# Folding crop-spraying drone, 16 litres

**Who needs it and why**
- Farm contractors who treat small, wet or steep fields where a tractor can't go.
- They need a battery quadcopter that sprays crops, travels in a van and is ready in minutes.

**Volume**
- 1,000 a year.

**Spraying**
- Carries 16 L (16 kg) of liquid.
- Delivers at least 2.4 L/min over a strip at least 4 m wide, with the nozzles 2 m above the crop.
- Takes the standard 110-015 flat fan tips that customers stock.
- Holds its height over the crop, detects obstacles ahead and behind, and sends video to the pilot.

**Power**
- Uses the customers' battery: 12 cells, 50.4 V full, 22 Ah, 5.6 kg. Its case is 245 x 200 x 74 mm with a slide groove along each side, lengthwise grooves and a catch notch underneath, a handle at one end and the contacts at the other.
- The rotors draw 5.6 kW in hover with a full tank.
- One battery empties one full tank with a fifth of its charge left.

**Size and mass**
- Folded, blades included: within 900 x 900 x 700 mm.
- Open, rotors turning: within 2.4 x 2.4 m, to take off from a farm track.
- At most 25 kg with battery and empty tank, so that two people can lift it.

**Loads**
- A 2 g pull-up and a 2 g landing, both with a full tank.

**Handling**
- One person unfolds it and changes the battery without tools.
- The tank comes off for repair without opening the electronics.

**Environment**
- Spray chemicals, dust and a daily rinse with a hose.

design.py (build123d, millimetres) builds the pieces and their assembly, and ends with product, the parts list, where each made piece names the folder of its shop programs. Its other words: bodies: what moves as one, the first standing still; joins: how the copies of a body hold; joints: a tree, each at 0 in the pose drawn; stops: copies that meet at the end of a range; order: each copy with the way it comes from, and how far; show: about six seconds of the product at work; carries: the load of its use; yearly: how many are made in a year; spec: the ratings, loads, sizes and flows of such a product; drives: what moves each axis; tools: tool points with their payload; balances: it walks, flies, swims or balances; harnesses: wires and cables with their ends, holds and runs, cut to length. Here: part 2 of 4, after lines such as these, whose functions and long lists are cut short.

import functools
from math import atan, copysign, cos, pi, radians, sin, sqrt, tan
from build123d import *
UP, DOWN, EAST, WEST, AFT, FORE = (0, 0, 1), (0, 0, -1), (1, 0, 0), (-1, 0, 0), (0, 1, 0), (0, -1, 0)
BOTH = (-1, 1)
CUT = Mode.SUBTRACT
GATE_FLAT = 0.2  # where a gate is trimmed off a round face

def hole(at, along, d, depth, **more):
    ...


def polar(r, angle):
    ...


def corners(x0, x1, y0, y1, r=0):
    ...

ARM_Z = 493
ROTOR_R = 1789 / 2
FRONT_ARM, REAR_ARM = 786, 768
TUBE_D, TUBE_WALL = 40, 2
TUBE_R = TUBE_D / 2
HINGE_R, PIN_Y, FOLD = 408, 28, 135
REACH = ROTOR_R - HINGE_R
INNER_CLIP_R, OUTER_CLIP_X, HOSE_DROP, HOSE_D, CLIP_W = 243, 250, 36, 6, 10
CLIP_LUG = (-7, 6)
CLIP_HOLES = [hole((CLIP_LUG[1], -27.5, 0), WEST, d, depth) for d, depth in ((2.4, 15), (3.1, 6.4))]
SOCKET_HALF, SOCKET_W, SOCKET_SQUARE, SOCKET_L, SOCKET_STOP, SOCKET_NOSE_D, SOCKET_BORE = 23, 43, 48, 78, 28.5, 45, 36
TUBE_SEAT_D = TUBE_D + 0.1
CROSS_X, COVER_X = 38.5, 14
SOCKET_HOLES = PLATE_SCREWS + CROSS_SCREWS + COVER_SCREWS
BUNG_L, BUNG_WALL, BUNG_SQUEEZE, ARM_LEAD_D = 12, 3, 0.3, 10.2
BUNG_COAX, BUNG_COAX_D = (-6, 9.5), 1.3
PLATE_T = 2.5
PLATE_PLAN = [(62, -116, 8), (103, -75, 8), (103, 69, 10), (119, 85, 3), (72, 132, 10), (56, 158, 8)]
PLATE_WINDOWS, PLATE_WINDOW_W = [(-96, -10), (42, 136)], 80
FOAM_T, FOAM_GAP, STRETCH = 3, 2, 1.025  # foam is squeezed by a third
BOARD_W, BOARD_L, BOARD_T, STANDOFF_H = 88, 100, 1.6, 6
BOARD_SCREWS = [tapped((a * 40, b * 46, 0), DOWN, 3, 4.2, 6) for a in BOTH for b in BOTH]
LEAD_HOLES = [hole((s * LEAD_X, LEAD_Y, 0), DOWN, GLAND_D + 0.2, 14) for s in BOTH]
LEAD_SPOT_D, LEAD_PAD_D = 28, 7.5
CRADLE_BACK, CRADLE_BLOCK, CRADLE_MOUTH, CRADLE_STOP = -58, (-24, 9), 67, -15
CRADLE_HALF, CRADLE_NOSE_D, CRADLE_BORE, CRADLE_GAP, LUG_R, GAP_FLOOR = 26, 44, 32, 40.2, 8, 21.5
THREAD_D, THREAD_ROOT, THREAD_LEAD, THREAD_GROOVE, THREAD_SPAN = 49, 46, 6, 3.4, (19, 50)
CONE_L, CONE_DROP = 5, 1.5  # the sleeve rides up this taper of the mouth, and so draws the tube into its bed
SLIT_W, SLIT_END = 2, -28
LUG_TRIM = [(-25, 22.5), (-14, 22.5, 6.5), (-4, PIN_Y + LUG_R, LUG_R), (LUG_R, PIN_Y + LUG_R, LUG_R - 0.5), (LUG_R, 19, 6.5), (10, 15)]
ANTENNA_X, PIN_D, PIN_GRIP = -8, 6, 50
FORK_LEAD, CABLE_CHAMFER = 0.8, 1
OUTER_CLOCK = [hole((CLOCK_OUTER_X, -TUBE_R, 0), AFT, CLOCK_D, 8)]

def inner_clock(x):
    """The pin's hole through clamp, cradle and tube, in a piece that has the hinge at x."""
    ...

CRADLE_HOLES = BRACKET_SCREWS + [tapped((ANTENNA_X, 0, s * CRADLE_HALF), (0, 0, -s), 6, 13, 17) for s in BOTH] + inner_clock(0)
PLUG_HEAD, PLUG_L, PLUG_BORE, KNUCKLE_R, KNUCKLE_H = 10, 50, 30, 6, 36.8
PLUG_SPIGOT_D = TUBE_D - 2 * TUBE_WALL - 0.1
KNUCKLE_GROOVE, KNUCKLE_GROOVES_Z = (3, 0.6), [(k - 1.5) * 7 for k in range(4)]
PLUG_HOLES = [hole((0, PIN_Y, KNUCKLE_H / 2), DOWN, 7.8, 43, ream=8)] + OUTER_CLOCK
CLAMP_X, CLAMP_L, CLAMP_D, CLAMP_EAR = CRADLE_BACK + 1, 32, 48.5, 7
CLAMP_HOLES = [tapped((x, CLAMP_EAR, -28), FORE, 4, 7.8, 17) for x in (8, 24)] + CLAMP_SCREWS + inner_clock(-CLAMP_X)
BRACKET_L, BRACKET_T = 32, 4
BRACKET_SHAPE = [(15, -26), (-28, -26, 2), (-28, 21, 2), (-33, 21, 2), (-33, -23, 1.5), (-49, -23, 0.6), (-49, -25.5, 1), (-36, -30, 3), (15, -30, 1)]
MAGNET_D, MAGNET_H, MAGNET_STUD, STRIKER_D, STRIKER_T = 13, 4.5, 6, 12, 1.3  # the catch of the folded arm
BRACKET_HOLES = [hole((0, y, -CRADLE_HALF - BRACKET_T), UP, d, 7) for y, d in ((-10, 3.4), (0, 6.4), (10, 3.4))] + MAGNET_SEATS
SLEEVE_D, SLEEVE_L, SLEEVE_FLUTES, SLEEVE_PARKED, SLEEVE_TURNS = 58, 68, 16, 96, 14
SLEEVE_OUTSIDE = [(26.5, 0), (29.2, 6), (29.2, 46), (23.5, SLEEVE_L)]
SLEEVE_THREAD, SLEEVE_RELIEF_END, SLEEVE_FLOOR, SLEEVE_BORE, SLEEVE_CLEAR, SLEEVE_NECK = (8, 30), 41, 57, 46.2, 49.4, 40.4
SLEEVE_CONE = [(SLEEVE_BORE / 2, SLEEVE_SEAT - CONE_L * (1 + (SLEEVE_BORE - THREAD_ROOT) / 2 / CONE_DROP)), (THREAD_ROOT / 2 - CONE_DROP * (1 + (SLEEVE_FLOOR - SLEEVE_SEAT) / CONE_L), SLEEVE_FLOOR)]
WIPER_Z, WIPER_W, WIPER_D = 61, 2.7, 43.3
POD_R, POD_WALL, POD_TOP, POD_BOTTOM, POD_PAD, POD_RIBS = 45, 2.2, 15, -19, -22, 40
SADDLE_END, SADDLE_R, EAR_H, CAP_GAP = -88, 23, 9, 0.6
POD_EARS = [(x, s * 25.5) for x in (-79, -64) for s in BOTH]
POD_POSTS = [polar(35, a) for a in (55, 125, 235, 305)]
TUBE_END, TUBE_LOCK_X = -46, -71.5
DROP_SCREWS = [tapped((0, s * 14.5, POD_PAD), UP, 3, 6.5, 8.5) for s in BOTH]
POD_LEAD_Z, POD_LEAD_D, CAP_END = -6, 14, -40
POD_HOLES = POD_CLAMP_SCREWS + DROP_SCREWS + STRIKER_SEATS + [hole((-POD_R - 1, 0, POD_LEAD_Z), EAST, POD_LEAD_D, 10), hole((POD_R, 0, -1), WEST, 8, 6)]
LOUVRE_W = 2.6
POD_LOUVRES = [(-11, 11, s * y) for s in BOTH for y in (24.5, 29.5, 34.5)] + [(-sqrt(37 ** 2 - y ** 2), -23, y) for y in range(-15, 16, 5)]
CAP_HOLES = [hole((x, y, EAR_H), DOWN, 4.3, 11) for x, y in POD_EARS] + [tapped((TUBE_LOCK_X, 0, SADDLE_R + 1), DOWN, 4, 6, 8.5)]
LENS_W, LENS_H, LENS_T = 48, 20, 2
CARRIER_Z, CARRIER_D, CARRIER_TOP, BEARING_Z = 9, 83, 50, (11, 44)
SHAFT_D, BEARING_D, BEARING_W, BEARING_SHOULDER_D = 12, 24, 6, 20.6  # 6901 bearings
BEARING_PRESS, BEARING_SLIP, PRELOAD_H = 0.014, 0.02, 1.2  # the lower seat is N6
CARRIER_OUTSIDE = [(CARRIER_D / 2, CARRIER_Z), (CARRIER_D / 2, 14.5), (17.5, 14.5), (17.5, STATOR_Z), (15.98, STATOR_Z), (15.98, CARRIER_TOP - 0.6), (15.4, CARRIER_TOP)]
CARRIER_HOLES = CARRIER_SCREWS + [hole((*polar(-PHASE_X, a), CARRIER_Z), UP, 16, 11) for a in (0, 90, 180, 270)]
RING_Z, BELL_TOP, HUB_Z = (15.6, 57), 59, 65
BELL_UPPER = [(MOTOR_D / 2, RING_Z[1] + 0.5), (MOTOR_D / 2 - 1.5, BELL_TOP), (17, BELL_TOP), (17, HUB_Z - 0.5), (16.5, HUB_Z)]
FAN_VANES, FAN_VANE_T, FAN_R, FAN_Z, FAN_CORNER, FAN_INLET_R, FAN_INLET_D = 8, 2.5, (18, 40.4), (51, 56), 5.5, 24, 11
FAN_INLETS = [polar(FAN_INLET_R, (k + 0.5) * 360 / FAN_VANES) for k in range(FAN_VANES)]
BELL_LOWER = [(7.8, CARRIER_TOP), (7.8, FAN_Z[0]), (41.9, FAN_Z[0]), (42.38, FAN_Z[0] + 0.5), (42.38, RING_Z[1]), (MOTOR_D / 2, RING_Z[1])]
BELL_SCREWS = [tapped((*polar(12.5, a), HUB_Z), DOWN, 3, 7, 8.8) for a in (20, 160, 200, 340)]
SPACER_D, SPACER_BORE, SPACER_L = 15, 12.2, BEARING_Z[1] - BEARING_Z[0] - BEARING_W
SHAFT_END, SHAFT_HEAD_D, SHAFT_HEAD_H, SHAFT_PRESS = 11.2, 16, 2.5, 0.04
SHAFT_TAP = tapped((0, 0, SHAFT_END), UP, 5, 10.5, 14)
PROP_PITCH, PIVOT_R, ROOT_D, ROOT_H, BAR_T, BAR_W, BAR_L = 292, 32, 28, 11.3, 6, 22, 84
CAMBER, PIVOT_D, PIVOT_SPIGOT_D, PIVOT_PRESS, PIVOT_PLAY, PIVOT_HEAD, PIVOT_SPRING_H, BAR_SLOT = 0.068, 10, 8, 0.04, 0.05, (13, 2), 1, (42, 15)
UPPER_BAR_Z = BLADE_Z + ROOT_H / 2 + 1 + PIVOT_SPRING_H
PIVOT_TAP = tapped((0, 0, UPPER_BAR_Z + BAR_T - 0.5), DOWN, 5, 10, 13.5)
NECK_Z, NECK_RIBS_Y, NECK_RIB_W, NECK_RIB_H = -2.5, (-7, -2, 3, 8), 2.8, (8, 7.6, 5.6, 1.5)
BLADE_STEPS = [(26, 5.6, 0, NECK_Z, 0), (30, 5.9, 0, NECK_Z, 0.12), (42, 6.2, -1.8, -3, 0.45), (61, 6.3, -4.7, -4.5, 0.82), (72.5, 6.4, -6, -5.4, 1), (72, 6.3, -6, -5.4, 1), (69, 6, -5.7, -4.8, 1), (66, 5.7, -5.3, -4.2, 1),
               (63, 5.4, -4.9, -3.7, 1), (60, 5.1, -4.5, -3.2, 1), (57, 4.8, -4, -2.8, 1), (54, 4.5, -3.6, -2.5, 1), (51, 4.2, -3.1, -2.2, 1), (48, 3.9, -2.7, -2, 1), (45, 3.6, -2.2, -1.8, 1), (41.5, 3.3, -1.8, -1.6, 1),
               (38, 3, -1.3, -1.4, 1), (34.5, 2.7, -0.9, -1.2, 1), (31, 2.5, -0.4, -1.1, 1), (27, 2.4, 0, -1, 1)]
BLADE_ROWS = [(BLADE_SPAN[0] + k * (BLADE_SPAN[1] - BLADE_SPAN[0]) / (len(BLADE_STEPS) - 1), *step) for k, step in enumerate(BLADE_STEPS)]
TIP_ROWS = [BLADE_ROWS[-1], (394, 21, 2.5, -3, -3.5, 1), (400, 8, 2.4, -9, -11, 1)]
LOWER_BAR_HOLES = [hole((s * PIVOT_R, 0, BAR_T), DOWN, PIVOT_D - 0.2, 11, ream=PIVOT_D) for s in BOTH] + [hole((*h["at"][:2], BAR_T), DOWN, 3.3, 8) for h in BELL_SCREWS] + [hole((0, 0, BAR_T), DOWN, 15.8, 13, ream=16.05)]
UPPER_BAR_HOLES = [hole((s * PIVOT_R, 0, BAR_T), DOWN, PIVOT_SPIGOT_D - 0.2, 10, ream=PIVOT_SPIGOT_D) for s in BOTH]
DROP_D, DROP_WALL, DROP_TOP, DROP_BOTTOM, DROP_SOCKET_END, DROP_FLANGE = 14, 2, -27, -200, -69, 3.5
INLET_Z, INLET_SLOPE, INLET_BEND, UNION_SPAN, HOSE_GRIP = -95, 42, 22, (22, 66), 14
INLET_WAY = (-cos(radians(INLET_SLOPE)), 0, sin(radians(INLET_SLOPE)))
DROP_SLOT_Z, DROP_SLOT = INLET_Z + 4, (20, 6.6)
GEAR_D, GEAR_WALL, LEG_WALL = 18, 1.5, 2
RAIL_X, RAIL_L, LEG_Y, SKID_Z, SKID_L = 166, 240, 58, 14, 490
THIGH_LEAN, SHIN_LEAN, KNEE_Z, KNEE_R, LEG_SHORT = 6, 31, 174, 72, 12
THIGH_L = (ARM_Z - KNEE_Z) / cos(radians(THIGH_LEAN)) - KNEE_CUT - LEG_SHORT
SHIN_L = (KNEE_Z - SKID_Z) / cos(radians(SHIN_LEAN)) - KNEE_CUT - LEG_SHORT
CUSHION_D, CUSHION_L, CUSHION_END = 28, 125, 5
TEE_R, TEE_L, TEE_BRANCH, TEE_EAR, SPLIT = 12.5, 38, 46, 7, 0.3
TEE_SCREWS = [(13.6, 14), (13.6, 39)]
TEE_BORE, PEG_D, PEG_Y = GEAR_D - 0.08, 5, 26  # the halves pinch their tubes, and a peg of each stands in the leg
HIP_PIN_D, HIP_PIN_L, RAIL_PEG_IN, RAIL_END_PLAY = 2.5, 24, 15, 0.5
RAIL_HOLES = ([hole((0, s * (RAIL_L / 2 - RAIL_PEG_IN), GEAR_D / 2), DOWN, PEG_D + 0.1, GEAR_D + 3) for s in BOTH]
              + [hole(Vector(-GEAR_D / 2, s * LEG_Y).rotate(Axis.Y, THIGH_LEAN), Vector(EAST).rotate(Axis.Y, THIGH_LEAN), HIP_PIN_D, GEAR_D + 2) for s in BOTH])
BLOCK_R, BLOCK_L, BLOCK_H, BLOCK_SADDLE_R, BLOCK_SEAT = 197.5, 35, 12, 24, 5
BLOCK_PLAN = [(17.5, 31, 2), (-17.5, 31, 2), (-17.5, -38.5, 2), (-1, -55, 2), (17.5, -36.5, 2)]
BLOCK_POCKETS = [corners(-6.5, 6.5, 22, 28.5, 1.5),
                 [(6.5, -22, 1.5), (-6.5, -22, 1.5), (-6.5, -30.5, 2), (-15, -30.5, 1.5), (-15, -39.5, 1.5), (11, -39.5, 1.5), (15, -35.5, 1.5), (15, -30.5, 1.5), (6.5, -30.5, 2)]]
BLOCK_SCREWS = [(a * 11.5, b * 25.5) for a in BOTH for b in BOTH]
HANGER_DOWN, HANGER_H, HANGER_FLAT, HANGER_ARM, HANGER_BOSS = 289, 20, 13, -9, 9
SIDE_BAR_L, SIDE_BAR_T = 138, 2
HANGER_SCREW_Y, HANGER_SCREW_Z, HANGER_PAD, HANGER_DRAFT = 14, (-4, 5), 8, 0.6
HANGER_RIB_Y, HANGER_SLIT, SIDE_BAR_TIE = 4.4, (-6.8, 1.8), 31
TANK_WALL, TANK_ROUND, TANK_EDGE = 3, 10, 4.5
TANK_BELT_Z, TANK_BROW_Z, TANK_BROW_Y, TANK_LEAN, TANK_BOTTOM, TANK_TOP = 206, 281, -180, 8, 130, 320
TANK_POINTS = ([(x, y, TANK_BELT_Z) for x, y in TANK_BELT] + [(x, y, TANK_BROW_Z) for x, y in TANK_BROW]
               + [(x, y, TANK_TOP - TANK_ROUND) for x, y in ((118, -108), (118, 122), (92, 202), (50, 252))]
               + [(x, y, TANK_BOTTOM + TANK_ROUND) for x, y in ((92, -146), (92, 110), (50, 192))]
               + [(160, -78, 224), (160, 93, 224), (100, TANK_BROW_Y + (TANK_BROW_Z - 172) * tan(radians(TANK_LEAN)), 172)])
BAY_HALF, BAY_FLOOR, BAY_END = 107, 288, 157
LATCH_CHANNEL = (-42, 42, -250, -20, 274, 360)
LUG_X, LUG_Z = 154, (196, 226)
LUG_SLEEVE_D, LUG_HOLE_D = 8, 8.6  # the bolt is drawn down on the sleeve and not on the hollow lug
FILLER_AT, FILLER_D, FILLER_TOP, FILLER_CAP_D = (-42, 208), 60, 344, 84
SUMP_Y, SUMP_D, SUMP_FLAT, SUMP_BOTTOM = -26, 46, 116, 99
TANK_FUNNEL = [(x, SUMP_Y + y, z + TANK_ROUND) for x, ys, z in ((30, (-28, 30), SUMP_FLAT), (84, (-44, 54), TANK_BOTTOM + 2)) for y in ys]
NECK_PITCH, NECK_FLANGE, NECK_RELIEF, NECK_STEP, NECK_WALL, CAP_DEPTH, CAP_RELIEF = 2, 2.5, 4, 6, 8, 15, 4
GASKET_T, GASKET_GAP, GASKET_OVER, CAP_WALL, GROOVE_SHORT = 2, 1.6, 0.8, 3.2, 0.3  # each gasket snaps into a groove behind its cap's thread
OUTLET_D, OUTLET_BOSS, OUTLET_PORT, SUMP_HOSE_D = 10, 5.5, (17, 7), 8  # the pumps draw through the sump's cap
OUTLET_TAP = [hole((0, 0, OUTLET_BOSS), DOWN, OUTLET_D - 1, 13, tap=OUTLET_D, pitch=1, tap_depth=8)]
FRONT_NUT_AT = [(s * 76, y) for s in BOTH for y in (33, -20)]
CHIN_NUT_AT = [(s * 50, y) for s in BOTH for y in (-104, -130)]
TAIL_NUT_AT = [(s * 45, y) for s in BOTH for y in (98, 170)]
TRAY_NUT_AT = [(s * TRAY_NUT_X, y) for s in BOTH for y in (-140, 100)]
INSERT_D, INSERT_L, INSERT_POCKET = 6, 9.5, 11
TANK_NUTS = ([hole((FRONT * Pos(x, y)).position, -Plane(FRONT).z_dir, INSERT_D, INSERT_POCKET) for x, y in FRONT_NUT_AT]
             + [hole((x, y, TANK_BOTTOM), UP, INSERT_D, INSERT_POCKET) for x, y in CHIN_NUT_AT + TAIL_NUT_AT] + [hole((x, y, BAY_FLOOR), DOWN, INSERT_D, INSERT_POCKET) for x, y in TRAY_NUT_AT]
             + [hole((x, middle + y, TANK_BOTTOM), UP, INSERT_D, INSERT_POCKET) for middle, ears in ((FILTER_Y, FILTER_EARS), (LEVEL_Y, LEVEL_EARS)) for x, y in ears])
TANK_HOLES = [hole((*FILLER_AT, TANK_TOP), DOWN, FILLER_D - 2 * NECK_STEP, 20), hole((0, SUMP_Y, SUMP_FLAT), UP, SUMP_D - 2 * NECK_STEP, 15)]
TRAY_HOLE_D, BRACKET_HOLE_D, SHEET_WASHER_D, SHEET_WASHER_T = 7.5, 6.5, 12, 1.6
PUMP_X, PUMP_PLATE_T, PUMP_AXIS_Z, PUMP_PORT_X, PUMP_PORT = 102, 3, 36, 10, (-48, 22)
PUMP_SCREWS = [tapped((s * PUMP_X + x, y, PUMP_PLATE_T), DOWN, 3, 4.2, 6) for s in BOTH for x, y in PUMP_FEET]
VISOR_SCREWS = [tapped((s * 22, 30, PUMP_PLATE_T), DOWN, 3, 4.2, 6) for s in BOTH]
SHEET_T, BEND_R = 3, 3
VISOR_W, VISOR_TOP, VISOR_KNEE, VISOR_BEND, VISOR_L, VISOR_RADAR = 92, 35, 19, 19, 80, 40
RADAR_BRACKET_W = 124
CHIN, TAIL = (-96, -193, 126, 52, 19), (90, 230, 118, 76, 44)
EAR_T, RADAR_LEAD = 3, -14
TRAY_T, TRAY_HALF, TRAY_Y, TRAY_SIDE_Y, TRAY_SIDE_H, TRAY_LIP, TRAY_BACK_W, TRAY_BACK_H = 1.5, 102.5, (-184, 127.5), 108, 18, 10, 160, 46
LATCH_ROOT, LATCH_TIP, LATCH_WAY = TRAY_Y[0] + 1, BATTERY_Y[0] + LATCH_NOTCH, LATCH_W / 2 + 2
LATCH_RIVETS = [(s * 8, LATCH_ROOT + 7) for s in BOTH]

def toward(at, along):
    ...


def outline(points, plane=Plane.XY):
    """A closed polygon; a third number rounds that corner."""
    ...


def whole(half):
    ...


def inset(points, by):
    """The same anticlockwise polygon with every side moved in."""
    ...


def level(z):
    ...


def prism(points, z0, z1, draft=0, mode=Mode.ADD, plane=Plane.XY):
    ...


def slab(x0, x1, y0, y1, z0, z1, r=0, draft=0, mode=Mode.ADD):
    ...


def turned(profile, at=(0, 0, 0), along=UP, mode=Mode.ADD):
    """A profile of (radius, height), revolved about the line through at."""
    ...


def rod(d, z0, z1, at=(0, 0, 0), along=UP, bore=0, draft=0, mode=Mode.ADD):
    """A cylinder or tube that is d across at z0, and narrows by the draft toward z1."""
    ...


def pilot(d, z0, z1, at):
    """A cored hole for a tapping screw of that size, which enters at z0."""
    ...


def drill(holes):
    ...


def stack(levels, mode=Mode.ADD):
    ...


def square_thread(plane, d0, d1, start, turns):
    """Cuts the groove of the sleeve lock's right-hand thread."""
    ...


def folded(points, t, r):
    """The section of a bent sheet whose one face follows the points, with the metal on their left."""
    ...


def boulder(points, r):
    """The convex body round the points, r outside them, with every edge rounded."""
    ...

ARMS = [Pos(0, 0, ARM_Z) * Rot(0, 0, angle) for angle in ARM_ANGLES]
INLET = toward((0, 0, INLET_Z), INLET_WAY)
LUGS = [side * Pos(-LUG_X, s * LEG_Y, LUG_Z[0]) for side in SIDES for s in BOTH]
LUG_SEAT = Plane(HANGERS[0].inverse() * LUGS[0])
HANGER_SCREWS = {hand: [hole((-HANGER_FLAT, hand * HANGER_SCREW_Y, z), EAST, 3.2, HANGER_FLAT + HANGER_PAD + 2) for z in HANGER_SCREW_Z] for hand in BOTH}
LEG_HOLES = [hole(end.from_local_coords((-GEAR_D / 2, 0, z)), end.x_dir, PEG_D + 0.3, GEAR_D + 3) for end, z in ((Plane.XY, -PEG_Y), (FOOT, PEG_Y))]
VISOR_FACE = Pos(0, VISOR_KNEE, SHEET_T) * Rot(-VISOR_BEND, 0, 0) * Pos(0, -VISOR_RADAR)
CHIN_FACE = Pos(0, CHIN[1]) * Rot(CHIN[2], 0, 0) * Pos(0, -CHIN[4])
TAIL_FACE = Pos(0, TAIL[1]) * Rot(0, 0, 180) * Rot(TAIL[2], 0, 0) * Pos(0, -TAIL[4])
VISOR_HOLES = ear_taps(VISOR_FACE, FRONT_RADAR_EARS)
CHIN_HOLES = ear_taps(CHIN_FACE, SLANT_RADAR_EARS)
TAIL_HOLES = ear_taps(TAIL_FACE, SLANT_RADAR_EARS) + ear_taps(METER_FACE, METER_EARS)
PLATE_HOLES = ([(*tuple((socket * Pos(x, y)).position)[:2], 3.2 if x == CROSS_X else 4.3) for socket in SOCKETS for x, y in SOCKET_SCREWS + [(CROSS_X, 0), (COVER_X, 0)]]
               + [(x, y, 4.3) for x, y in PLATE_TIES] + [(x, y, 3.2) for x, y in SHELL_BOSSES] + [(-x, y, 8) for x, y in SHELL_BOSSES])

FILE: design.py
def make_centre_plate():
    """The upper one lies face down, which puts its wide holes over the lower one's shell screws."""
    with BuildPart() as plate:
        prism(whole(PLATE_PLAN), 0, PLATE_T)
        for y0, y1 in PLATE_WINDOWS:
            slab(-PLATE_WINDOW_W / 2, PLATE_WINDOW_W / 2, y0, y1, 0, PLATE_T, 10, mode=CUT)
        add([rod(d, 0, PLATE_T, (x, y, 0), mode=Mode.PRIVATE) for x, y, d in PLATE_HOLES], mode=CUT)
    return plate.part


def socket_section():
    with BuildSketch() as section:
        RectangleRounded(SOCKET_W, 2 * SOCKET_HALF, 1.5)
        Circle(SOCKET_HALF - 0.1)
        Circle(SOCKET_BORE / 2, mode=CUT)
    return section.sketch


def make_arm_socket():
    nose, seat = SOCKET_NOSE_D / 2, TUBE_SEAT_D / 2
    with BuildPart() as socket:
        extrude(Plane.YZ * socket_section(), SOCKET_L)
        turned([(nose, SOCKET_SQUARE), (40, SOCKET_SQUARE), (40, SOCKET_L), (nose - 0.6, SOCKET_L), (nose, SOCKET_L - 0.6)], along=EAST, mode=CUT)
        turned([(0, SOCKET_STOP), (seat, SOCKET_STOP), (seat, SOCKET_L - 0.6), (seat + 0.6, SOCKET_L), (0, SOCKET_L)], along=EAST, mode=CUT)
        drill(SOCKET_HOLES)
    return socket.part


def make_arm_bung():
    """Shuts the arm off from the body and grips its leads. A knife slit lets it close round them"""
    seat, neck, floor = SOCKET_BORE / 2 + BUNG_SQUEEZE, ARM_LEAD_D / 2, BUNG_L - BUNG_WALL
    with BuildPart() as bung:
        turned([(seat - BUNG_WALL, -2), (seat + 2, -2), (seat + 2, 0), (seat, 0), (seat, BUNG_L - 1), (seat - 1, BUNG_L), (neck + 2.5, BUNG_L), (neck + 2, BUNG_L + 5), (neck, BUNG_L + 5),
                (neck, floor, 1), (seat - BUNG_WALL - 0.3, floor, 1)])
        for s in BOTH:
            rod(BUNG_COAX_D, floor, BUNG_L, (BUNG_COAX[0], s * BUNG_COAX[1], 0), mode=CUT)
    return bung.part


def board(wire_holes=()):
    with BuildPart() as laminate:
        with BuildSketch():
            RectangleRounded(BOARD_W, BOARD_L, 3)
            with Locations([h["at"][:2] for h in BOARD_SCREWS]):
                Circle(1.6, mode=CUT)
        extrude(amount=BOARD_T)
        for h in wire_holes:
            rod(LEAD_PAD_D, 0, BOARD_T, h["at"], mode=CUT)
    return laminate.part


def make_hub_board():
    return board()


def make_power_board():
    return board(LEAD_HOLES)


# Arms

def inner_tube_holes(length):
    return [hole((ROTOR_R - length - SOCKET_STOP + CROSS_X, 0, s * TUBE_R), (0, 0, -s), 3.2, 5) for s in BOTH] + inner_clock(HINGE_R)


def inner_tube(length):
    with BuildPart() as tube:
        rod(TUBE_D, ROTOR_R - length, HINGE_R + CRADLE_STOP, along=EAST, bore=TUBE_D - 2 * TUBE_WALL)
        drill(inner_tube_holes(length))
    return tube.part


def make_front_tube():
    return inner_tube(FRONT_ARM)


def make_rear_tube():
    return inner_tube(REAR_ARM)


OUTER_TUBE_HOLES = [hole((REACH + TUBE_LOCK_X, 0, TUBE_R), DOWN, 4.2, 5)] + OUTER_CLOCK


def make_outer_tube():
    with BuildPart() as tube:
        rod(TUBE_D, PLUG_HEAD, REACH + TUBE_END, along=EAST, bore=TUBE_D - 2 * TUBE_WALL)
        drill(OUTER_TUBE_HOLES)
    return tube.part


def cradle_section(stock=0):
    upper = [(GAP_FLOOR, CRADLE_GAP / 2 - stock, 0.5), (PIN_Y + LUG_R + 0.5, CRADLE_GAP / 2 - stock), (PIN_Y + LUG_R + 0.5, CRADLE_HALF), (-25, CRADLE_HALF, 12)]
    with BuildSketch() as section:
        add(outline(upper + [(y, -z, *r) for y, z, *r in reversed(upper)]))
        Circle(CRADLE_BORE / 2, mode=CUT)
    return section.sketch


def make_hinge_cradle():
    """The fixed half of the fold: the outer tube swings into its open side, and the sleeve screws over both."""
    root, crest, gap, seat, nose = THREAD_ROOT / 2, THREAD_D / 2, CRADLE_GAP / 2, TUBE_SEAT_D / 2, CRADLE_NOSE_D / 2
    tip, ramp = PIN_Y + LUG_R, PIN_Y + LUG_R - FORK_LEAD / tan(radians(30))
    with BuildPart() as cradle:
        extrude(Plane.YZ.offset(CRADLE_BACK) * cradle_section(), CRADLE_MOUTH - CRADLE_BACK)
        turned([(nose - 0.5, CRADLE_BACK), (50, CRADLE_BACK), (50, CRADLE_BLOCK[0]), (nose, CRADLE_BLOCK[0]), (nose, CRADLE_BACK + 0.5)], along=EAST, mode=CUT)
        turned([(0, CRADLE_BACK), (seat + 0.5, CRADLE_BACK), (seat, CRADLE_BACK + 0.5), (seat, CRADLE_STOP), (0, CRADLE_STOP)], along=EAST, mode=CUT)
        turned([(root, CRADLE_BLOCK[1]), (50, CRADLE_BLOCK[1]), (50, CRADLE_MOUTH), (root - CONE_DROP, CRADLE_MOUTH), (root, CRADLE_MOUTH - CONE_L),
                (root, THREAD_SPAN[1]), (crest, THREAD_SPAN[1]), (crest, THREAD_SPAN[0]), (root, THREAD_SPAN[0])], along=EAST, mode=CUT)
        square_thread(Plane.YZ, THREAD_ROOT + 0.04, THREAD_D + 1, 2 * THREAD_LEAD, 7)
        rod(CRADLE_GAP, 0, CRADLE_MOUTH, along=EAST, mode=CUT)
        slab(0, CRADLE_MOUTH, 0, 40, -gap, gap, mode=CUT)
        rod(CRADLE_BORE + 2 * CABLE_CHAMFER, 0, -2 * CABLE_CHAMFER, along=EAST, draft=45, mode=CUT)
        prism([(ramp, -gap), (tip, -gap - FORK_LEAD), (tip, gap + FORK_LEAD), (ramp, gap)], *CRADLE_BLOCK, mode=CUT, plane=Plane.YZ)
        prism(LUG_TRIM + [(10, 40), (-25, 40)], -CRADLE_HALF, CRADLE_HALF, mode=CUT)
        rod(PIN_D, -CRADLE_HALF, CRADLE_HALF, (0, PIN_Y, 0), mode=CUT)
        with BuildSketch(level(-CRADLE_HALF)):
            SlotCenterPoint((CRADLE_BACK, 0), (SLIT_END, 0), SLIT_W)
        extrude(amount=10, mode=CUT)
        drill(CRADLE_HOLES)
    return cradle.part


def plug_section(stock=0):
    with BuildSketch() as section:
        Circle(TUBE_R + stock)
        add(outline(inset(corners(0, PIN_Y + KNUCKLE_R, -KNUCKLE_H / 2, KNUCKLE_H / 2), -stock)))
        Circle(PLUG_BORE / 2, mode=CUT)
    return section.sketch


def make_hinge_plug():
    spigot = PLUG_SPIGOT_D / 2
    with BuildPart() as plug:
        extrude(Plane.YZ * plug_section(), PLUG_HEAD)
        rod(2 * KNUCKLE_R, -KNUCKLE_H / 2, KNUCKLE_H / 2, (0, PIN_Y, 0))
        for z in KNUCKLE_GROOVES_Z:
            slab(-KNUCKLE_R, KNUCKLE_GROOVE[1] - KNUCKLE_R, PIN_Y - KNUCKLE_R, PIN_Y + KNUCKLE_R, z - KNUCKLE_GROOVE[0] / 2, z + KNUCKLE_GROOVE[0] / 2, mode=CUT)
        turned([(PLUG_BORE / 2, PLUG_HEAD), (spigot, PLUG_HEAD), (spigot, PLUG_L - 0.8), (spigot - 0.8, PLUG_L), (PLUG_BORE / 2, PLUG_L)], along=EAST)
        turned([(0, 0), (PLUG_BORE / 2 + 1, 0), (PLUG_BORE / 2, 1), (0, 1)], along=EAST, mode=CUT)
        drill(PLUG_HOLES)
    return plug.part


def clamp_section():
    with BuildSketch() as section:
        Circle(CLAMP_D / 2)
        add(outline(corners(-CLAMP_EAR, CLAMP_EAR, -32.5, 0, 1)))
        Circle(CRADLE_NOSE_D / 2, mode=CUT)
    return section.sketch


def make_tube_clamp():
    with BuildPart() as clamp:
        extrude(Plane.YZ * clamp_section(), CLAMP_L)
        slab(0, CLAMP_L, -SLIT_W / 2, SLIT_W / 2, -40, 0, mode=CUT)
        drill(CLAMP_HOLES)
    return clamp.part


def make_antenna_bracket():
    """Its upright carries the magnet that the next arm's pod folds against."""
    with BuildPart() as bracket:
        prism(BRACKET_SHAPE, -BRACKET_L / 2, BRACKET_L / 2, plane=Plane.YZ)
        drill(BRACKET_HOLES)
    return bracket.part


def sleeve_section(bore):
    with BuildSketch() as section:
        Circle(SLEEVE_D / 2)
        with PolarLocations(SLEEVE_D / 2 + 1.3, SLEEVE_FLUTES, 180 / SLEEVE_FLUTES):
            Circle(2.5, mode=CUT)
        Circle(bore / 2, mode=CUT)
    return section.sketch


def make_lock_sleeve():
    with BuildPart() as sleeve:
        extrude(sleeve_section(SLEEVE_NECK), SLEEVE_L)
        turned([(0, 0), *SLEEVE_OUTSIDE, (0, SLEEVE_L)], mode=Mode.INTERSECT)
        turned([(0, 0), (SLEEVE_BORE / 2, 0), *SLEEVE_CONE, (0, SLEEVE_FLOOR)], mode=CUT)
        rod(SLEEVE_CLEAR, 0, SLEEVE_THREAD[0], mode=CUT)
        rod(SLEEVE_CLEAR, SLEEVE_THREAD[1], SLEEVE_RELIEF_END, mode=CUT)
        rod(SLEEVE_CLEAR + 1.2, 0, 0.6, draft=45, mode=CUT)
        rod(WIPER_D, WIPER_Z - WIPER_W / 2, WIPER_Z + WIPER_W / 2, mode=CUT)
        square_thread(Plane.XY, SLEEVE_BORE - 1, SLEEVE_CLEAR - 0.06, THREAD_LEAD / 2, 5)
    return sleeve.part


def make_hose_clip(holes=CLIP_HOLES):
    with BuildPart() as clip:
        with BuildSketch() as shape:
            Circle(TUBE_R + 2.5)
            add(outline(corners(*CLIP_LUG, -HOSE_DROP, 0)))
            with Locations((0, -HOSE_DROP)):
                Circle(6.5)
        extrude(shape.sketch, CLIP_W / 2, both=True, taper=1)
        for s in BOTH:
            rod(TUBE_D, 0, s * CLIP_W / 2, draft=-0.6, mode=CUT)
            rod(HOSE_D, 0, s * CLIP_W / 2, (0, -HOSE_DROP, 0), draft=-1, mode=CUT)
            slab(-0.9, 0.9, -45, -10, s * CLIP_W / 2, 0, draft=1, mode=CUT)
        drill(holes)
    return clip.part


# Motor pods and motors

def pod_room(depth):
    """All that lies deeper than depth under the pod's skin."""
    with BuildPart() as room:
        turned([(0, POD_BOTTOM + depth), (40 - 0.4 * depth, POD_BOTTOM + depth, 1.5), (44.4 - depth, -13 + 0.4 * depth, 1.5), (45.1 - depth, POD_TOP), (0, POD_TOP)])
        for x, y in POD_POSTS:
            rod(8 + 2 * depth, CARRIER_Z - POD_WALL + depth, POD_BOTTOM, (x, y, 0), draft=-2, mode=CUT)
            prism(corners(0, 12, -3.6 - depth, 3.6 + depth), CARRIER_Z - POD_WALL + depth, POD_BOTTOM, -2, CUT, Plane((x, y, 0), (x, y, 0)))
    return room.part


def saddle(side, x1, start):
    """Half a tube clamp with four ears, above (1) or below (-1) the arm's axis."""
    with BuildPart() as half:
        rod(2 * SADDLE_R, SADDLE_END, x1, along=EAST)
        slab(SADDLE_END, x1, -30, 30, start, side * 30, draft=2, mode=Mode.INTERSECT)
        slab(SADDLE_END + 0.5, x1 - 0.5, -SADDLE_R - 0.6, SADDLE_R + 0.6, start, side * 6, draft=3)
        for x, y in POD_EARS:
            rod(10, start, side * EAR_H, (x, y, 0), draft=2)
            slab(x - 3, x + 3, y, y / 2, start, side * EAR_H, draft=2)
    return half.part


def make_motor_pod(holes=POD_HOLES):
    room = pod_room(POD_WALL)
    with BuildPart() as pod:
        turned([(0, POD_PAD), (20, POD_PAD), (21, POD_BOTTOM), (40, POD_BOTTOM), (44.6, -13), (POD_R, 0), (44.6, POD_TOP), (0, POD_TOP)])
        for y in (-16, -8, 0, 8, 16):
            slab(14, sqrt(38 ** 2 - y ** 2), y - 1.1, y + 1.1, POD_BOTTOM + 0.5, POD_BOTTOM - 2, draft=4)
        with BuildPart():
            add(saddle(-1, -34, 0))
            rod(TUBE_D, SADDLE_END, -30, along=EAST, mode=CUT)
        with BuildPart():
            rod(TUBE_D + 2, -47, -34, along=EAST)
            turned([(0, -22), (45.7, -22), (45.1, 0), (0, 0)], mode=Mode.INTERSECT)
        add(room, mode=CUT)
        for x, y in POD_POSTS:
            rod(8, CARRIER_Z - POD_WALL, POD_PAD, (x, y, 0), draft=-2, mode=CUT)
            rod(4.4, 0, CARRIER_Z, (x, y, 0), mode=CUT)
        add([slab(x0, x1, y - LOUVRE_W / 2, y + LOUVRE_W / 2, POD_BOTTOM + POD_WALL, POD_BOTTOM, 1, 4, Mode.PRIVATE) for x0, x1, y in POD_LOUVRES], mode=CUT)
        drill(holes)
        rib = stack([(POD_BOTTOM - 0.5, corners(41.7, 44.2, -0.9, 0.9)), (-13, corners(41.4, 44.5, -1.25, 1.25))], Mode.PRIVATE) - room
        with Locations([Rot(0, 0, (k + 0.5) * 360 / POD_RIBS) for k in range(-17, 17)]):
            add(rib)
    return pod.part


def make_pod_cap(holes=CAP_HOLES):
    with BuildPart() as cap:
        add(saddle(1, CAP_END, CAP_GAP))
        rod(10, SADDLE_R - 2, SADDLE_R + 1, (TUBE_LOCK_X, 0, 0), draft=5)
        rod(TUBE_D, SADDLE_END, CAP_END, along=EAST, mode=CUT)
        rod(2 * POD_R + 0.4, 0, SADDLE_R + 1, draft=-1.5, mode=CUT)
        drill(holes)
    return cap.part


def make_pod_bung():
    """Shuts the outer tube, grips the arm's leads and lines their hole in the pod"""
    seat, neck, axis = TUBE_R - TUBE_WALL + BUNG_SQUEEZE, POD_LEAD_D / 2, (0, POD_LEAD_Z, 0)
    with BuildPart() as bung:
        turned([(0, 0), (seat, 0), (seat, -6), (seat - 0.8, -8), (seat - BUNG_WALL + 0.3, -8), (seat - BUNG_WALL, -BUNG_WALL, 1), (0, -BUNG_WALL)])
        turned([(0, 0), (neck, 0), (neck, 4.5), (neck + 0.7, 4.5), (neck + 0.7, 5), (neck - 0.5, 7), (0, 7)], axis)
        rod(ARM_LEAD_D, -BUNG_WALL, 7, axis, mode=CUT)
    return bung.part


STRIKER_PROFILE = [(1.2, -3), (1.5, -2.7), (1.5, 0), (STRIKER_D / 2, 0), (STRIKER_D / 2, STRIKER_T)]


def make_striker():
    """The steel button on the pod that the magnet holds"""
    with BuildPart() as button:
        turned([(0, STRIKER_PROFILE[0][1]), *STRIKER_PROFILE, (0, STRIKER_T)])
    return button.part


def make_light_lens():
    with BuildPart() as lens:
        with BuildSketch(Plane.YZ.offset(30)):
            SlotOverall(LENS_W, LENS_H)
        extrude(amount=20, taper=2)
        rod(2 * (POD_R + LENS_T), -LENS_H, LENS_H, bore=2 * POD_R, mode=Mode.INTERSECT)
        rod(7.9, POD_R + 1, POD_R - 1.8, along=EAST, bore=5.5)
    return lens.part


def bearing_seat(d, mouth, floor):
    way = copysign(0.4, floor - mouth)
    return [(d / 2 + 0.4, mouth), (d / 2, mouth + way), (d / 2, floor), (BEARING_SHOULDER_D / 2, floor)]


LOWER_SEAT = bearing_seat(BEARING_D - BEARING_PRESS, CARRIER_Z, BEARING_Z[0] + BEARING_W)
UPPER_SEAT = bearing_seat(BEARING_D + BEARING_SLIP, CARRIER_TOP, BEARING_Z[1] - PRELOAD_H)


def make_stator_carrier():
    with BuildPart() as carrier:
        turned(CARRIER_OUTSIDE + UPPER_SEAT + LOWER_SEAT[::-1])
        drill(CARRIER_HOLES)
    return carrier.part


def make_bearing_spacer():
    """The shaft screw clamps the inner rings through it, so that its force does not pass through the balls."""
    return ring(SPACER_D, SPACER_BORE, SPACER_L)


def fan_passages():
    with BuildSketch() as passages:
        Circle(FAN_R[1])
        Circle(FAN_R[0], mode=CUT)
        with PolarLocations(sum(FAN_R) / 2, FAN_VANES):
            Rectangle(FAN_R[1], FAN_VANE_T, mode=CUT)
        fillet(passages.vertices(), FAN_CORNER)
    return passages.sketch


def make_bell_cap():
    with BuildPart() as cap:
        turned([(SHAFT_D / 2, CARRIER_TOP), *BELL_LOWER, *BELL_UPPER, (SHAFT_D / 2 + 0.5, HUB_Z), (SHAFT_D / 2, HUB_Z - 0.5)])
        extrude(level(FAN_Z[0]) * fan_passages(), FAN_Z[1] - FAN_Z[0], mode=CUT)
        with Locations(FAN_INLETS):
            Hole(FAN_INLET_D / 2, HUB_Z)
        drill(BELL_SCREWS)
    return cap.part


SHAFT_PROFILE = [(SHAFT_D / 2 - 0.5, SHAFT_END), (SHAFT_D / 2, SHAFT_END + 1), (SHAFT_D / 2, CARRIER_TOP), ((SHAFT_D + SHAFT_PRESS) / 2, CARRIER_TOP + 1), ((SHAFT_D + SHAFT_PRESS) / 2, HUB_Z),
                 (SHAFT_HEAD_D / 2, HUB_Z), (SHAFT_HEAD_D / 2, HUB_Z + SHAFT_HEAD_H)]


def make_motor_shaft():
    """Its head takes the lift from the bell, and is the pilot of the propeller's hub."""
    with BuildPart() as shaft:
        turned([(0, SHAFT_END), *SHAFT_PROFILE, (0, HUB_Z + SHAFT_HEAD_H)])
        drill([SHAFT_TAP])
    return shaft.part


def hub_bar():
    end, side = BAR_L / 2, BAR_W / 2
    return outline(whole([(end - 5, -side, 2), (end, -side + 5, 2), (end, side - 5, 2), (end - 5, side, 2)]))


def make_lower_hub_bar():
    with BuildPart() as bar:
        extrude(hub_bar(), BAR_T)
        drill(LOWER_BAR_HOLES)
    return bar.part


def make_upper_hub_bar():
    """The hub screws pass through its slot, so the propeller is built and balanced on the bench."""
    with BuildPart() as bar:
        with BuildSketch():
            add(hub_bar())
            SlotOverall(*BAR_SLOT, mode=CUT)
        extrude(amount=BAR_T)
        drill(UPPER_BAR_HOLES)
    return bar.part


def pivot_profile():
    """From the tapped end to the head."""
    top, spigot, journal, foot = PIVOT_TAP["at"][2], (PIVOT_SPIGOT_D - PIVOT_PLAY) / 2, (PIVOT_D - PIVOT_PLAY) / 2, (PIVOT_D + PIVOT_PRESS) / 2
    return [(spigot - 0.4, top), (spigot, top - 0.4), (spigot, UPPER_BAR_Z), (journal, UPPER_BAR_Z), (journal, HUB_Z + BAR_T + 1), (foot, HUB_Z + BAR_T), (foot, HUB_Z),
            (PIVOT_HEAD[0] / 2, HUB_Z), (PIVOT_HEAD[0] / 2, HUB_Z - PIVOT_HEAD[1])]


def make_pivot_pin():
    """Pressed through the lower bar and let into the upper one, it takes the blade's 2.8 kN in double shear, with no thread in the load"""
    profile = pivot_profile()
    with BuildPart() as pin:
        turned([(0, profile[0][1]), *profile, (0, profile[-1][1])])
        drill([PIVOT_TAP])
    return pin.part


def blade_plane(row, hand):
    """The plane of a section, with its x along the chord toward the leading edge, which lies to +Y on hand 1."""
    x, _, _, sweep, rise, share = row
    angle = share * atan(PROP_PITCH / (2 * pi * (x + PIVOT_R)))
    return Plane(origin=(x, hand * sweep, rise), x_dir=(0, hand * cos(angle), sin(angle)), z_dir=(hand, 0, 0))


def camber_line(row, hand):
    """Points from the trailing edge on, each with half the thickness there."""
    _, chord, thick, _, _, share = row
    stations = [(-0.5, 0, 0.45), (-0.25, 0.65, 0.33 * thick), (0, 0.97, 0.46 * thick), (0.22, 0.92, 0.5 * thick), (0.42, 0.38, 0.37 * thick), (0.5, 0, 0)]
    return [(u * chord, hand * CAMBER * chord * share * camber, hand * half) for u, camber, half in stations]


def blade_section(row, hand):
    upper, lower = ([(u, v + s * half) for u, v, half in camber_line(row, hand)] for s in (1, -1))
    with BuildSketch(blade_plane(row, hand)) as section:
        with BuildLine():
            add(Edge.make_spline([Vector(p) for p in upper + lower[-2::-1]], parameters=[0, 2, 4, 6, 8.4, 10, 11.6, 14, 16, 18, 20]))
            Line(lower[0], upper[0])
        make_face()
    return section.sketch

def neck_rib(y):
    sections = []
    for row, high in zip([(ROOT_D / 2 - 6, *BLADE_STEPS[0]), *BLADE_ROWS[1:]], NECK_RIB_H):
        plane, foot, crest = blade_plane(row, 1), NECK_RIB_W / 2, NECK_RIB_W / 2 - high * tan(radians(1.5))
        z = plane.from_local_coords(((y - plane.origin.Y) / plane.x_dir.Y, camber_line(row, 1)[2][1])).Z
        sections.append(outline([(y - foot, z), (y + foot, z), (y + crest, z + high), (y - crest, z + high)], Plane.YZ.offset(row[0])))
    return loft(sections, ruled=True)


@functools.cache
def blade(hand):
    with BuildPart() as wing:
        loft([blade_section(row, hand) for row in BLADE_ROWS])
        loft([blade_section(row, hand) for row in TIP_ROWS], ruled=True)
        for y in NECK_RIBS_Y:
            neck_rib(y)
        for s in BOTH:
            rod(ROOT_D, NECK_Z, s * ROOT_H / 2, draft=1.5)
        for s in BOTH:
            turned([(7.9, s * ROOT_H / 2), (10.6, s * ROOT_H / 2), (10.3, NECK_Z + s * 1.8), (8.2, NECK_Z + s * 1.8)], mode=CUT)
            slab(-ROOT_D, GATE_FLAT - ROOT_D / 2, -5, 5, NECK_Z, s * ROOT_H / 2, draft=-1, mode=CUT)
        rod(PIVOT_D + 0.2, -ROOT_H, ROOT_H, mode=CUT)
    return wing.part


def make_ccw_blade():
    return blade(1)


def make_cw_blade():
    with BuildPart() as wing:
        add(blade(1))
        mirror(about=Plane.XZ, mode=Mode.REPLACE)
    return wing.part


def make_drop_socket():
    with BuildPart() as socket:
        turned([(0, POD_PAD), (19, POD_PAD), (18.96, POD_PAD - DROP_FLANGE), (10.2, POD_PAD - DROP_FLANGE, 1), (9.6, DROP_SOCKET_END),
                (7.45, DROP_SOCKET_END), (7.03, DROP_TOP), (5, DROP_TOP), (4.9, POD_PAD - DROP_FLANGE), (0, POD_PAD - DROP_FLANGE)])
        for h in DROP_SCREWS:
            rod(3.4, 0, -DROP_FLANGE, h["at"], mode=CUT)
    return socket.part


def make_drop_tube():
    with BuildPart() as tube:
        rod(DROP_D, DROP_BOTTOM, DROP_TOP, bore=DROP_D - 2 * DROP_WALL)
        with BuildSketch(Plane((0, 0, DROP_SLOT_Z), UP, WEST)):
            SlotOverall(*DROP_SLOT)
        extrude(amount=DROP_D, mode=CUT)
    return tube.part


def make_lance_hose():
    """From the union to the push-in socket of the nozzle."""
    turn, way = 90 - INLET_SLOPE, Vector(INLET_WAY[0], INLET_WAY[2])
    mouth, knee = (Vector(0, INLET_Z) + way * far for far in (UNION_SPAN[0] + HOSE_GRIP, INLET_BEND * tan(radians(turn / 2))))
    with BuildLine() as path:
        Line(mouth, knee)
        bend = JernArc(knee, -way, INLET_BEND, -turn)
        Line(bend @ 1, (0, DROP_BOTTOM - HOSE_GRIP))
    with BuildPart() as hose:
        with BuildSketch(Plane(INLET).offset(UNION_SPAN[0] + HOSE_GRIP)):
            Circle(HOSE_D / 2)
            Circle(HOSE_D / 2 - 1, mode=CUT)
        sweep(path=Plane.XZ * path.wire())
    return hose.part


# Landing gear

def gear_tube(length):
    with BuildPart() as tube:
        rod(GEAR_D, -length / 2, length / 2, along=AFT, bore=GEAR_D - 2 * GEAR_WALL)
    return tube.part


def make_side_rail():
    with BuildPart() as rail:
        add(gear_tube(RAIL_L))
        drill(RAIL_HOLES)
    return rail.part


def make_skid():
    return gear_tube(SKID_L)


def make_leg():
    knee, thigh_end = SHIN_LEAN - THIGH_LEAN, (0, -LEG_SHORT - THIGH_L)
    with BuildLine() as path:
        Line((0, -LEG_SHORT), thigh_end)
        bend = JernArc(thigh_end, (0, -1), KNEE_R, -knee)
        PolarLine(bend @ 1, SHIN_L, -90 - knee)
    with BuildPart() as leg:
        with BuildSketch(level(-LEG_SHORT)):
            Circle(GEAR_D / 2)
            Circle(GEAR_D / 2 - LEG_WALL, mode=CUT)
        sweep(path=Plane.XZ * path.wire())
        drill(LEG_HOLES)
    return leg.part


def make_tee_half():
    """Two alike make a tee: the screws of each run into the pilot holes of the other."""
    with BuildPart() as tee:
        turned([(0, -TEE_L / 2), (TEE_R, -TEE_L / 2), (TEE_R, TEE_L / 2), (0, TEE_L / 2)], along=EAST)
        rod(2 * TEE_R - 0.6, 0, TEE_BRANCH, along=AFT)
        slab(-TEE_L / 2, TEE_L / 2, GATE_FLAT - TEE_R, TEE_BRANCH, SPLIT, 20, draft=2, mode=Mode.INTERSECT)
        for x, y in TEE_SCREWS:
            for s in BOTH:
                rod(8, SPLIT, TEE_EAR, (s * x, y, 0), draft=1.5)
            slab(-x, x, y - 2.5, y + 2.5, SPLIT, TEE_EAR, draft=1.5)
        for x, y in TEE_SCREWS:
            rod(3.2, 0, TEE_EAR, (x, y, 0), draft=0.6, mode=CUT)
            pilot(2.9, 0, TEE_EAR, (-x, y, 0))
        rod(TEE_BORE, -TEE_L, TEE_L, along=EAST, mode=CUT)
        turned([(0, 0), (GEAR_D / 2 - GEAR_WALL, 0), (GEAR_D / 2 - GEAR_WALL, LEG_SHORT - 0.1), (TEE_BORE / 2, LEG_SHORT), (TEE_BORE / 2, TEE_BRANCH + 1), (0, TEE_BRANCH + 1)], along=AFT, mode=CUT)
        rod(PEG_D, GEAR_D / 2, GEAR_D / 2 - 2, (0, PEG_Y, 0), draft=1.5)
        rod(HIP_PIN_D, TEE_R, 0, draft=0.6, mode=CUT)
    return tee.part


RAIL_END = Plane((ARMS[0] * Pos(BLOCK_R, 0)).inverse() * toward((-RAIL_X, -RAIL_L / 2, ARM_Z), AFT))


def rail_block():
    """Half of the corner clamp that joins a side rail to an arm."""
    with BuildPart() as block:
        rod(2 * BLOCK_SADDLE_R, -BLOCK_L, BLOCK_L, along=EAST)
        slab(-BLOCK_L, BLOCK_L, -60, 40, 0, BLOCK_H)
        prism(BLOCK_PLAN, SPLIT, 30, 1.5, Mode.INTERSECT)
        rod(TUBE_D, -BLOCK_L, BLOCK_L, along=EAST, mode=CUT)
        turned([(0, -0.5), (GEAR_D / 2, 0), (GEAR_D / 2, 31), (0, 31)], RAIL_END.offset(-RAIL_END_PLAY).origin, RAIL_END.z_dir, CUT)
        for pocket in BLOCK_POCKETS:
            prism(pocket, 0, BLOCK_H - 2.5, 1.5, CUT)
        rod(PEG_D, GEAR_D / 2 + 0.5, GEAR_D / 2 - 2, RAIL_END.offset(RAIL_PEG_IN).origin, draft=1.5)
    return block.part


def make_rail_block_cap():
    with BuildPart() as block:
        add(rail_block())
        for x, y in BLOCK_SCREWS:
            rod(3.8, 0, BLOCK_H, (x, y, 0), mode=CUT)
            rod(7, BLOCK_SEAT, BLOCK_SADDLE_R, (x, y, 0), draft=-1, mode=CUT)
    return block.part


def make_rail_block_base():
    with BuildPart() as block:
        add(rail_block())
        for x, y in BLOCK_SCREWS:
            pilot(3.5, 0, BLOCK_H, (x, y, 0))
            rod(7, BLOCK_H - 3, BLOCK_SADDLE_R, (x, y, 0), draft=-1, mode=CUT)
        mirror(about=Plane.XY, mode=Mode.REPLACE)
    return block.part


def tank_hanger(hand, drilled=True):
    """A slit collar just above the knee: the side bar's two screws draw it shut, and the leg stays whole."""
    reach, low, high = LUG_SEAT.origin.X, HANGER_ARM - 4, HANGER_ARM + HANGER_H
    ring = [(-HANGER_FLAT, -12.5, 10), (12.5, -12.5, 12), (12.5, 12.5, 12), (-HANGER_FLAT, 12.5, 10)]
    with BuildPart() as hanger:
        prism(ring, HANGER_ARM, high, HANGER_DRAFT)
        for z, draft in ((high, HANGER_DRAFT), (low, 1)):
            slab(-HANGER_FLAT, HANGER_PAD, 0, hand * (HANGER_SCREW_Y + 4), HANGER_ARM, z, 1, draft)
        prism([(-HANGER_FLAT, -12.5, 10), (12, -12.5), (reach + 8, -9.5, 7), (reach + 8, 9.5, 7), (12, 12.5), (-HANGER_FLAT, 12.5, 10)], HANGER_ARM, low, 1)
        for s in BOTH:
            stack([(z, corners(4, x, s * HANGER_RIB_Y - half, s * HANGER_RIB_Y + half)) for z, x, half in ((HANGER_ARM, reach - 4, 1.6), (HANGER_ARM + 4, 25, 1.55), (high - 2, 15, 1.4))])
        with BuildPart():
            for z in (HANGER_ARM + 8, HANGER_ARM - 10):
                rod(13.5, HANGER_ARM, z, (reach + 0.5, 0, 0), draft=2)
            rod(30, -HANGER_BOSS, 0, LUG_SEAT.origin, LUG_SEAT.z_dir, mode=Mode.INTERSECT)
        for z in (HANGER_ARM - 10, high):
            rod(GEAR_D + 0.25, HANGER_ARM, z, draft=-0.6, mode=CUT)
            rod(6.2, HANGER_ARM, z, (reach + 0.5, 0, 0), draft=-0.6, mode=CUT)
            slab(*HANGER_SLIT, 0, hand * 20, HANGER_ARM, z, draft=-0.6, mode=CUT)
        drill(HANGER_SCREWS[hand] if drilled else [])
    return hanger.part


def make_tank_hanger():
    return tank_hanger(1)


def make_opposite_hanger():
    return tank_hanger(-1)


def make_side_bar():
    with BuildPart() as bar:
        with BuildSketch():
            RectangleRounded(SIDE_BAR_L, HANGER_H, 2)
            with Locations([(s * (LEG_Y - HANGER_SCREW_Y), z) for s in BOTH for z in HANGER_SCREW_Z] + [(s * SIDE_BAR_TIE, 0) for s in (-1, 0, 1)]):
                Circle(1.6, mode=CUT)
            with Locations((-22, 0), (22, 0)):
                Circle(2.5, mode=CUT)
        extrude(amount=SIDE_BAR_T)
    return bar.part


def make_skid_cushion():
    bore = GEAR_D / STRETCH / 2
    with BuildPart() as cushion:
        turned([(2, 0), (bore, 0), (bore, CUSHION_END - CUSHION_L), (CUSHION_D / 2, CUSHION_END - CUSHION_L, 1.5), (CUSHION_D / 2, CUSHION_END, 3), (2, CUSHION_END)])
    return cushion.part


# Tank

def scoop(x0, x1, y0, y1, floor, mouth, depth, r=7, draft=3):
    """A drafted pocket with round corners, open toward mouth and larger by depth all round."""
    way = 1 if mouth > floor else -1
    flare = abs(mouth - floor) * tan(radians(draft))
    return boulder([(x, y, z) for z, out in ((floor + way * r, -r), (mouth, flare - r)) for x, y in corners(min(x0, x1) - out, max(x0, x1) + out, y0 - out, y1 + out)], r + depth)


@functools.cache
def tank_form(depth):
    """All that lies deeper than depth under the tank's skin."""
    pockets = [scoop(-BAY_HALF, BAY_HALF, -250, BAY_END, BAY_FLOOR, 360, depth, 4), scoop(*LATCH_CHANNEL, depth),
               scoop(-56, 56, -250, -172, 250, 90, depth, 9, 2)]
    for s in BOTH:
        pockets += [scoop(s * 136, s * 220, y - 19, y + 19, LUG_Z[1], 360, depth, draft=2) for y in (-LEG_Y, LEG_Y)]
        pockets += [scoop(s * 140, s * 220, y - 19, y + 19, LUG_Z[0], 90, depth) for y in (-LEG_Y, LEG_Y)]
        pockets += [scoop(s * 142, s * 220, -20, 20, 236, 360, depth, draft=2), scoop(s * 108, s * 220, -70, 70, 160, 90, depth)]
    with BuildPart() as form:
        add(boulder([(s * x, y, z) for s in BOTH for x, y, z in TANK_POINTS], TANK_ROUND - depth))
        for pocket in pockets:
            add(pocket, mode=CUT)
            fillet(form.edges(Select.NEW), TANK_EDGE - depth)
        add([rod(LUG_HOLE_D + 2 * depth, -5, 35, lug.position, mode=Mode.PRIVATE) for lug in LUGS], mode=CUT)
        if depth:
            fillet(form.edges(Select.NEW), 1)
        add(boulder([(s * x, y, z) for s in BOTH for x, y, z in TANK_FUNNEL], TANK_ROUND - depth))
        r = INSERT_D / 2 + depth
        boss = turned([(0, -1), (r, -1), (r, INSERT_POCKET + depth, 1 + depth), (0, INSERT_POCKET + depth)], mode=Mode.PRIVATE)
        add([toward(h["at"], h["along"]) * boss for h in TANK_NUTS], mode=CUT)
    return form.part


def make_tank():
    with BuildPart() as tank:
        add(tank_form(0))
        add(tank_form(TANK_WALL), mode=CUT)
        drill(TANK_HOLES)
    return tank.part


def tank_neck(d, height):
    r, root = d / 2, d / 2 - 0.7 * NECK_PITCH
    bore, pilot_r = r - NECK_WALL, r - NECK_STEP - 0.05
    with BuildPart() as neck:
        turned([(bore, -TANK_WALL), (pilot_r, -TANK_WALL), (pilot_r, 0), (r + 3, 0), (r + 3, NECK_FLANGE), (root, NECK_FLANGE), (root, NECK_FLANGE + NECK_RELIEF), (r, NECK_FLANGE + NECK_RELIEF),
                (r, height - 1), (r - 1, height), (bore, height)])
    return neck.part


def make_filler_neck():
    return tank_neck(FILLER_D, FILLER_TOP - TANK_TOP)


def make_sump_neck():
    return tank_neck(SUMP_D, SUMP_FLAT - SUMP_BOTTOM)


def cap_bore(d, threaded):
    """From the floor of a cap to its mouth, as threaded or as moulded."""
    core, groove = d / 2 - 0.55 * NECK_PITCH, d / 2 + GASKET_OVER
    wall = [(core - 0.15, -GROOVE_SHORT), (groove, -GROOVE_SHORT), (groove, -CAP_RELIEF), (d / 2, -CAP_RELIEF), (d / 2, -CAP_DEPTH)] if threaded else [(core, -CAP_DEPTH)]
    return [(core - 0.15, 0), *wall]


def make_filler_cap(threaded=True):
    neck, rim = FILLER_D / 2, FILLER_CAP_D / 2
    with BuildPart() as cap:
        turned([(6, 0), *cap_bore(FILLER_D, threaded), (neck + CAP_WALL - 0.3, -CAP_DEPTH), (neck + CAP_WALL, 0), (rim - 2.8, 0), (rim - 2.3, -CAP_DEPTH), (rim, -CAP_DEPTH), (rim - 0.5, 2.5, 2), (6, 2.5)])
        rib = rod(3, -CAP_DEPTH, -1, draft=1, mode=Mode.PRIVATE)
        with PolarLocations(rim - 0.6, 18, 10):
            add(rib)
    return cap.part


def make_sump_cap(threaded=True):
    neck = SUMP_D / 2
    with BuildPart() as cap:
        turned([(4, 0), *cap_bore(SUMP_D, threaded), (neck + CAP_WALL, -CAP_DEPTH), (neck + CAP_WALL - 0.3, 2.5, 1.5), (8.2, 2.5), (8, OUTLET_BOSS), (4.1, OUTLET_BOSS)])
        drill(OUTLET_TAP if threaded else [])
    return cap.part


def ring(d, bore, t):
    with BuildPart() as washer:
        rod(d, 0, t, bore=bore)
    return washer.part


def make_filler_gasket():
    return ring(FILLER_D + 2 * GASKET_OVER, FILLER_D - 2 * NECK_WALL, GASKET_T)


def make_sump_gasket():
    return ring(SUMP_D + 2 * GASKET_OVER, SUMP_D - 2 * NECK_WALL, GASKET_T)


# Sheet metal on the tank

def make_pump_plate():
    with BuildPart() as plate:
        prism(whole([(70, -30, 3), (70, -39, 3), (131, -39, 7), (131, 39, 3), (70, 39, 2), (70, 35, 1)]), 0, PUMP_PLATE_T)
        slab(-70, 70, -20, 24, 0, PUMP_PLATE_T, 4, mode=CUT)
        for s in BOTH:
            slab(s * 83, s * 122, -1, 33, 0, PUMP_PLATE_T, 9, mode=CUT)
            slab(s * 83, s * 121, -31, -12, 0, PUMP_PLATE_T, 4, mode=CUT)
        for x, y in FRONT_NUT_AT:
            rod(BRACKET_HOLE_D, 0, PUMP_PLATE_T, (x, y, 0), mode=CUT)
        drill(PUMP_SCREWS + VISOR_SCREWS)
    return plate.part


def make_front_radar_bracket():
    end = Vector(VISOR_KNEE, SHEET_T) + Vector(polar(VISOR_L, 180 - VISOR_BEND))
    with BuildPart() as bracket:
        prism(folded([(VISOR_TOP, SHEET_T), (VISOR_KNEE, SHEET_T), (end.X, end.Y)], SHEET_T, BEND_R), -VISOR_W / 2, VISOR_W / 2, plane=Plane.YZ)
        for h in VISOR_SCREWS:
            rod(3.4, 0, SHEET_T, (*h["at"][:2], 0), mode=CUT)
        prism(VISOR_WINDOW, 0, -SHEET_T, mode=CUT, plane=Plane(VISOR_FACE))
        drill(VISOR_HOLES)
    return bracket.part


VISOR_WINDOW = corners(-28, 28, -22, 22, 5)
RADAR_SLOTS = [corners(s * 56 - 2, s * 56 + 2, -21, -7, 1.9) for s in BOTH] + [corners(-20, 20, RADAR_LEAD - 12, RADAR_LEAD + 12, 3)]
CHIN_TIE_Y, TAIL_TIE_Y, PUMP_TIE = -115, 115, (-20, -170)
CHIN_WINDOWS = [corners(-36, 36, -150, -80, 10), corners(52, 57, CHIN_TIE_Y - 3.5, CHIN_TIE_Y + 3.5, 1)]
CHIN_WINDOWS += [corners(PUMP_TIE[0] - 3.5, PUMP_TIE[0] + 3.5, PUMP_TIE[1] + s * 4 - 1.5, PUMP_TIE[1] + s * 4 + 1.5, 1) for s in BOTH]
TAIL_WINDOWS = [corners(-34, 34, 160, 208, 8), corners(-34, 34, 70, 110, 8), corners(54, 57, TAIL_TIE_Y - 3.5, TAIL_TIE_Y + 3.5, 1)]


def radar_bracket(sizes, face, nuts, windows, holes):
    start, corner, bend, length, _ = sizes
    way = 1 if corner > start else -1
    across, down = polar(length, bend)
    with BuildPart() as bracket:
        prism(folded([(start, 0), (corner, 0), (corner + way * across, -down)][::-way], SHEET_T, BEND_R), -RADAR_BRACKET_W / 2, RADAR_BRACKET_W / 2, plane=Plane.YZ)
        for x, y in nuts:
            rod(BRACKET_HOLE_D, 0, -SHEET_T, (x, y, 0), mode=CUT)
        for window in windows:
            prism(window, 0, -SHEET_T, mode=CUT)
        for slot in RADAR_SLOTS:
            prism(slot, 0, -SHEET_T, mode=CUT, plane=Plane(face))
        drill(holes)
    return bracket.part


def make_chin_bracket():
    return radar_bracket(CHIN, CHIN_FACE, CHIN_NUT_AT, CHIN_WINDOWS, CHIN_HOLES)


def make_tail_bracket():
    return radar_bracket(TAIL, TAIL_FACE, TAIL_NUT_AT, TAIL_WINDOWS, TAIL_HOLES)


def tray_floor():
    """The flat between the bends, with the latch's window and drain slots."""
    side, back, relief = TRAY_HALF - 2 * TRAY_T, TRAY_Y[1] - 2 * TRAY_T, 4
    with BuildSketch() as floor:
        add(outline(whole([(side - relief, TRAY_Y[0], 8), (side - relief, -TRAY_SIDE_Y), (side, -TRAY_SIDE_Y), (side, TRAY_SIDE_Y), (side - relief, TRAY_SIDE_Y),
                           (side - relief, back - relief, 3), (TRAY_BACK_W / 2, back - relief), (TRAY_BACK_W / 2, back)])))
        add(outline(corners(-LATCH_WAY, LATCH_WAY, LATCH_ROOT + 17, LATCH_TIP - 3, 1)), mode=CUT)
        with Locations([(s * 52, y) for s in BOTH for y in range(-96, 90, 25)]):
            SlotOverall(62, 15, mode=CUT)
        with Locations(TRAY_NUT_AT):
            Circle(TRAY_HOLE_D / 2, mode=CUT)
        with Locations(LATCH_RIVETS):
            Circle(1.55, mode=CUT)
    return floor.sketch
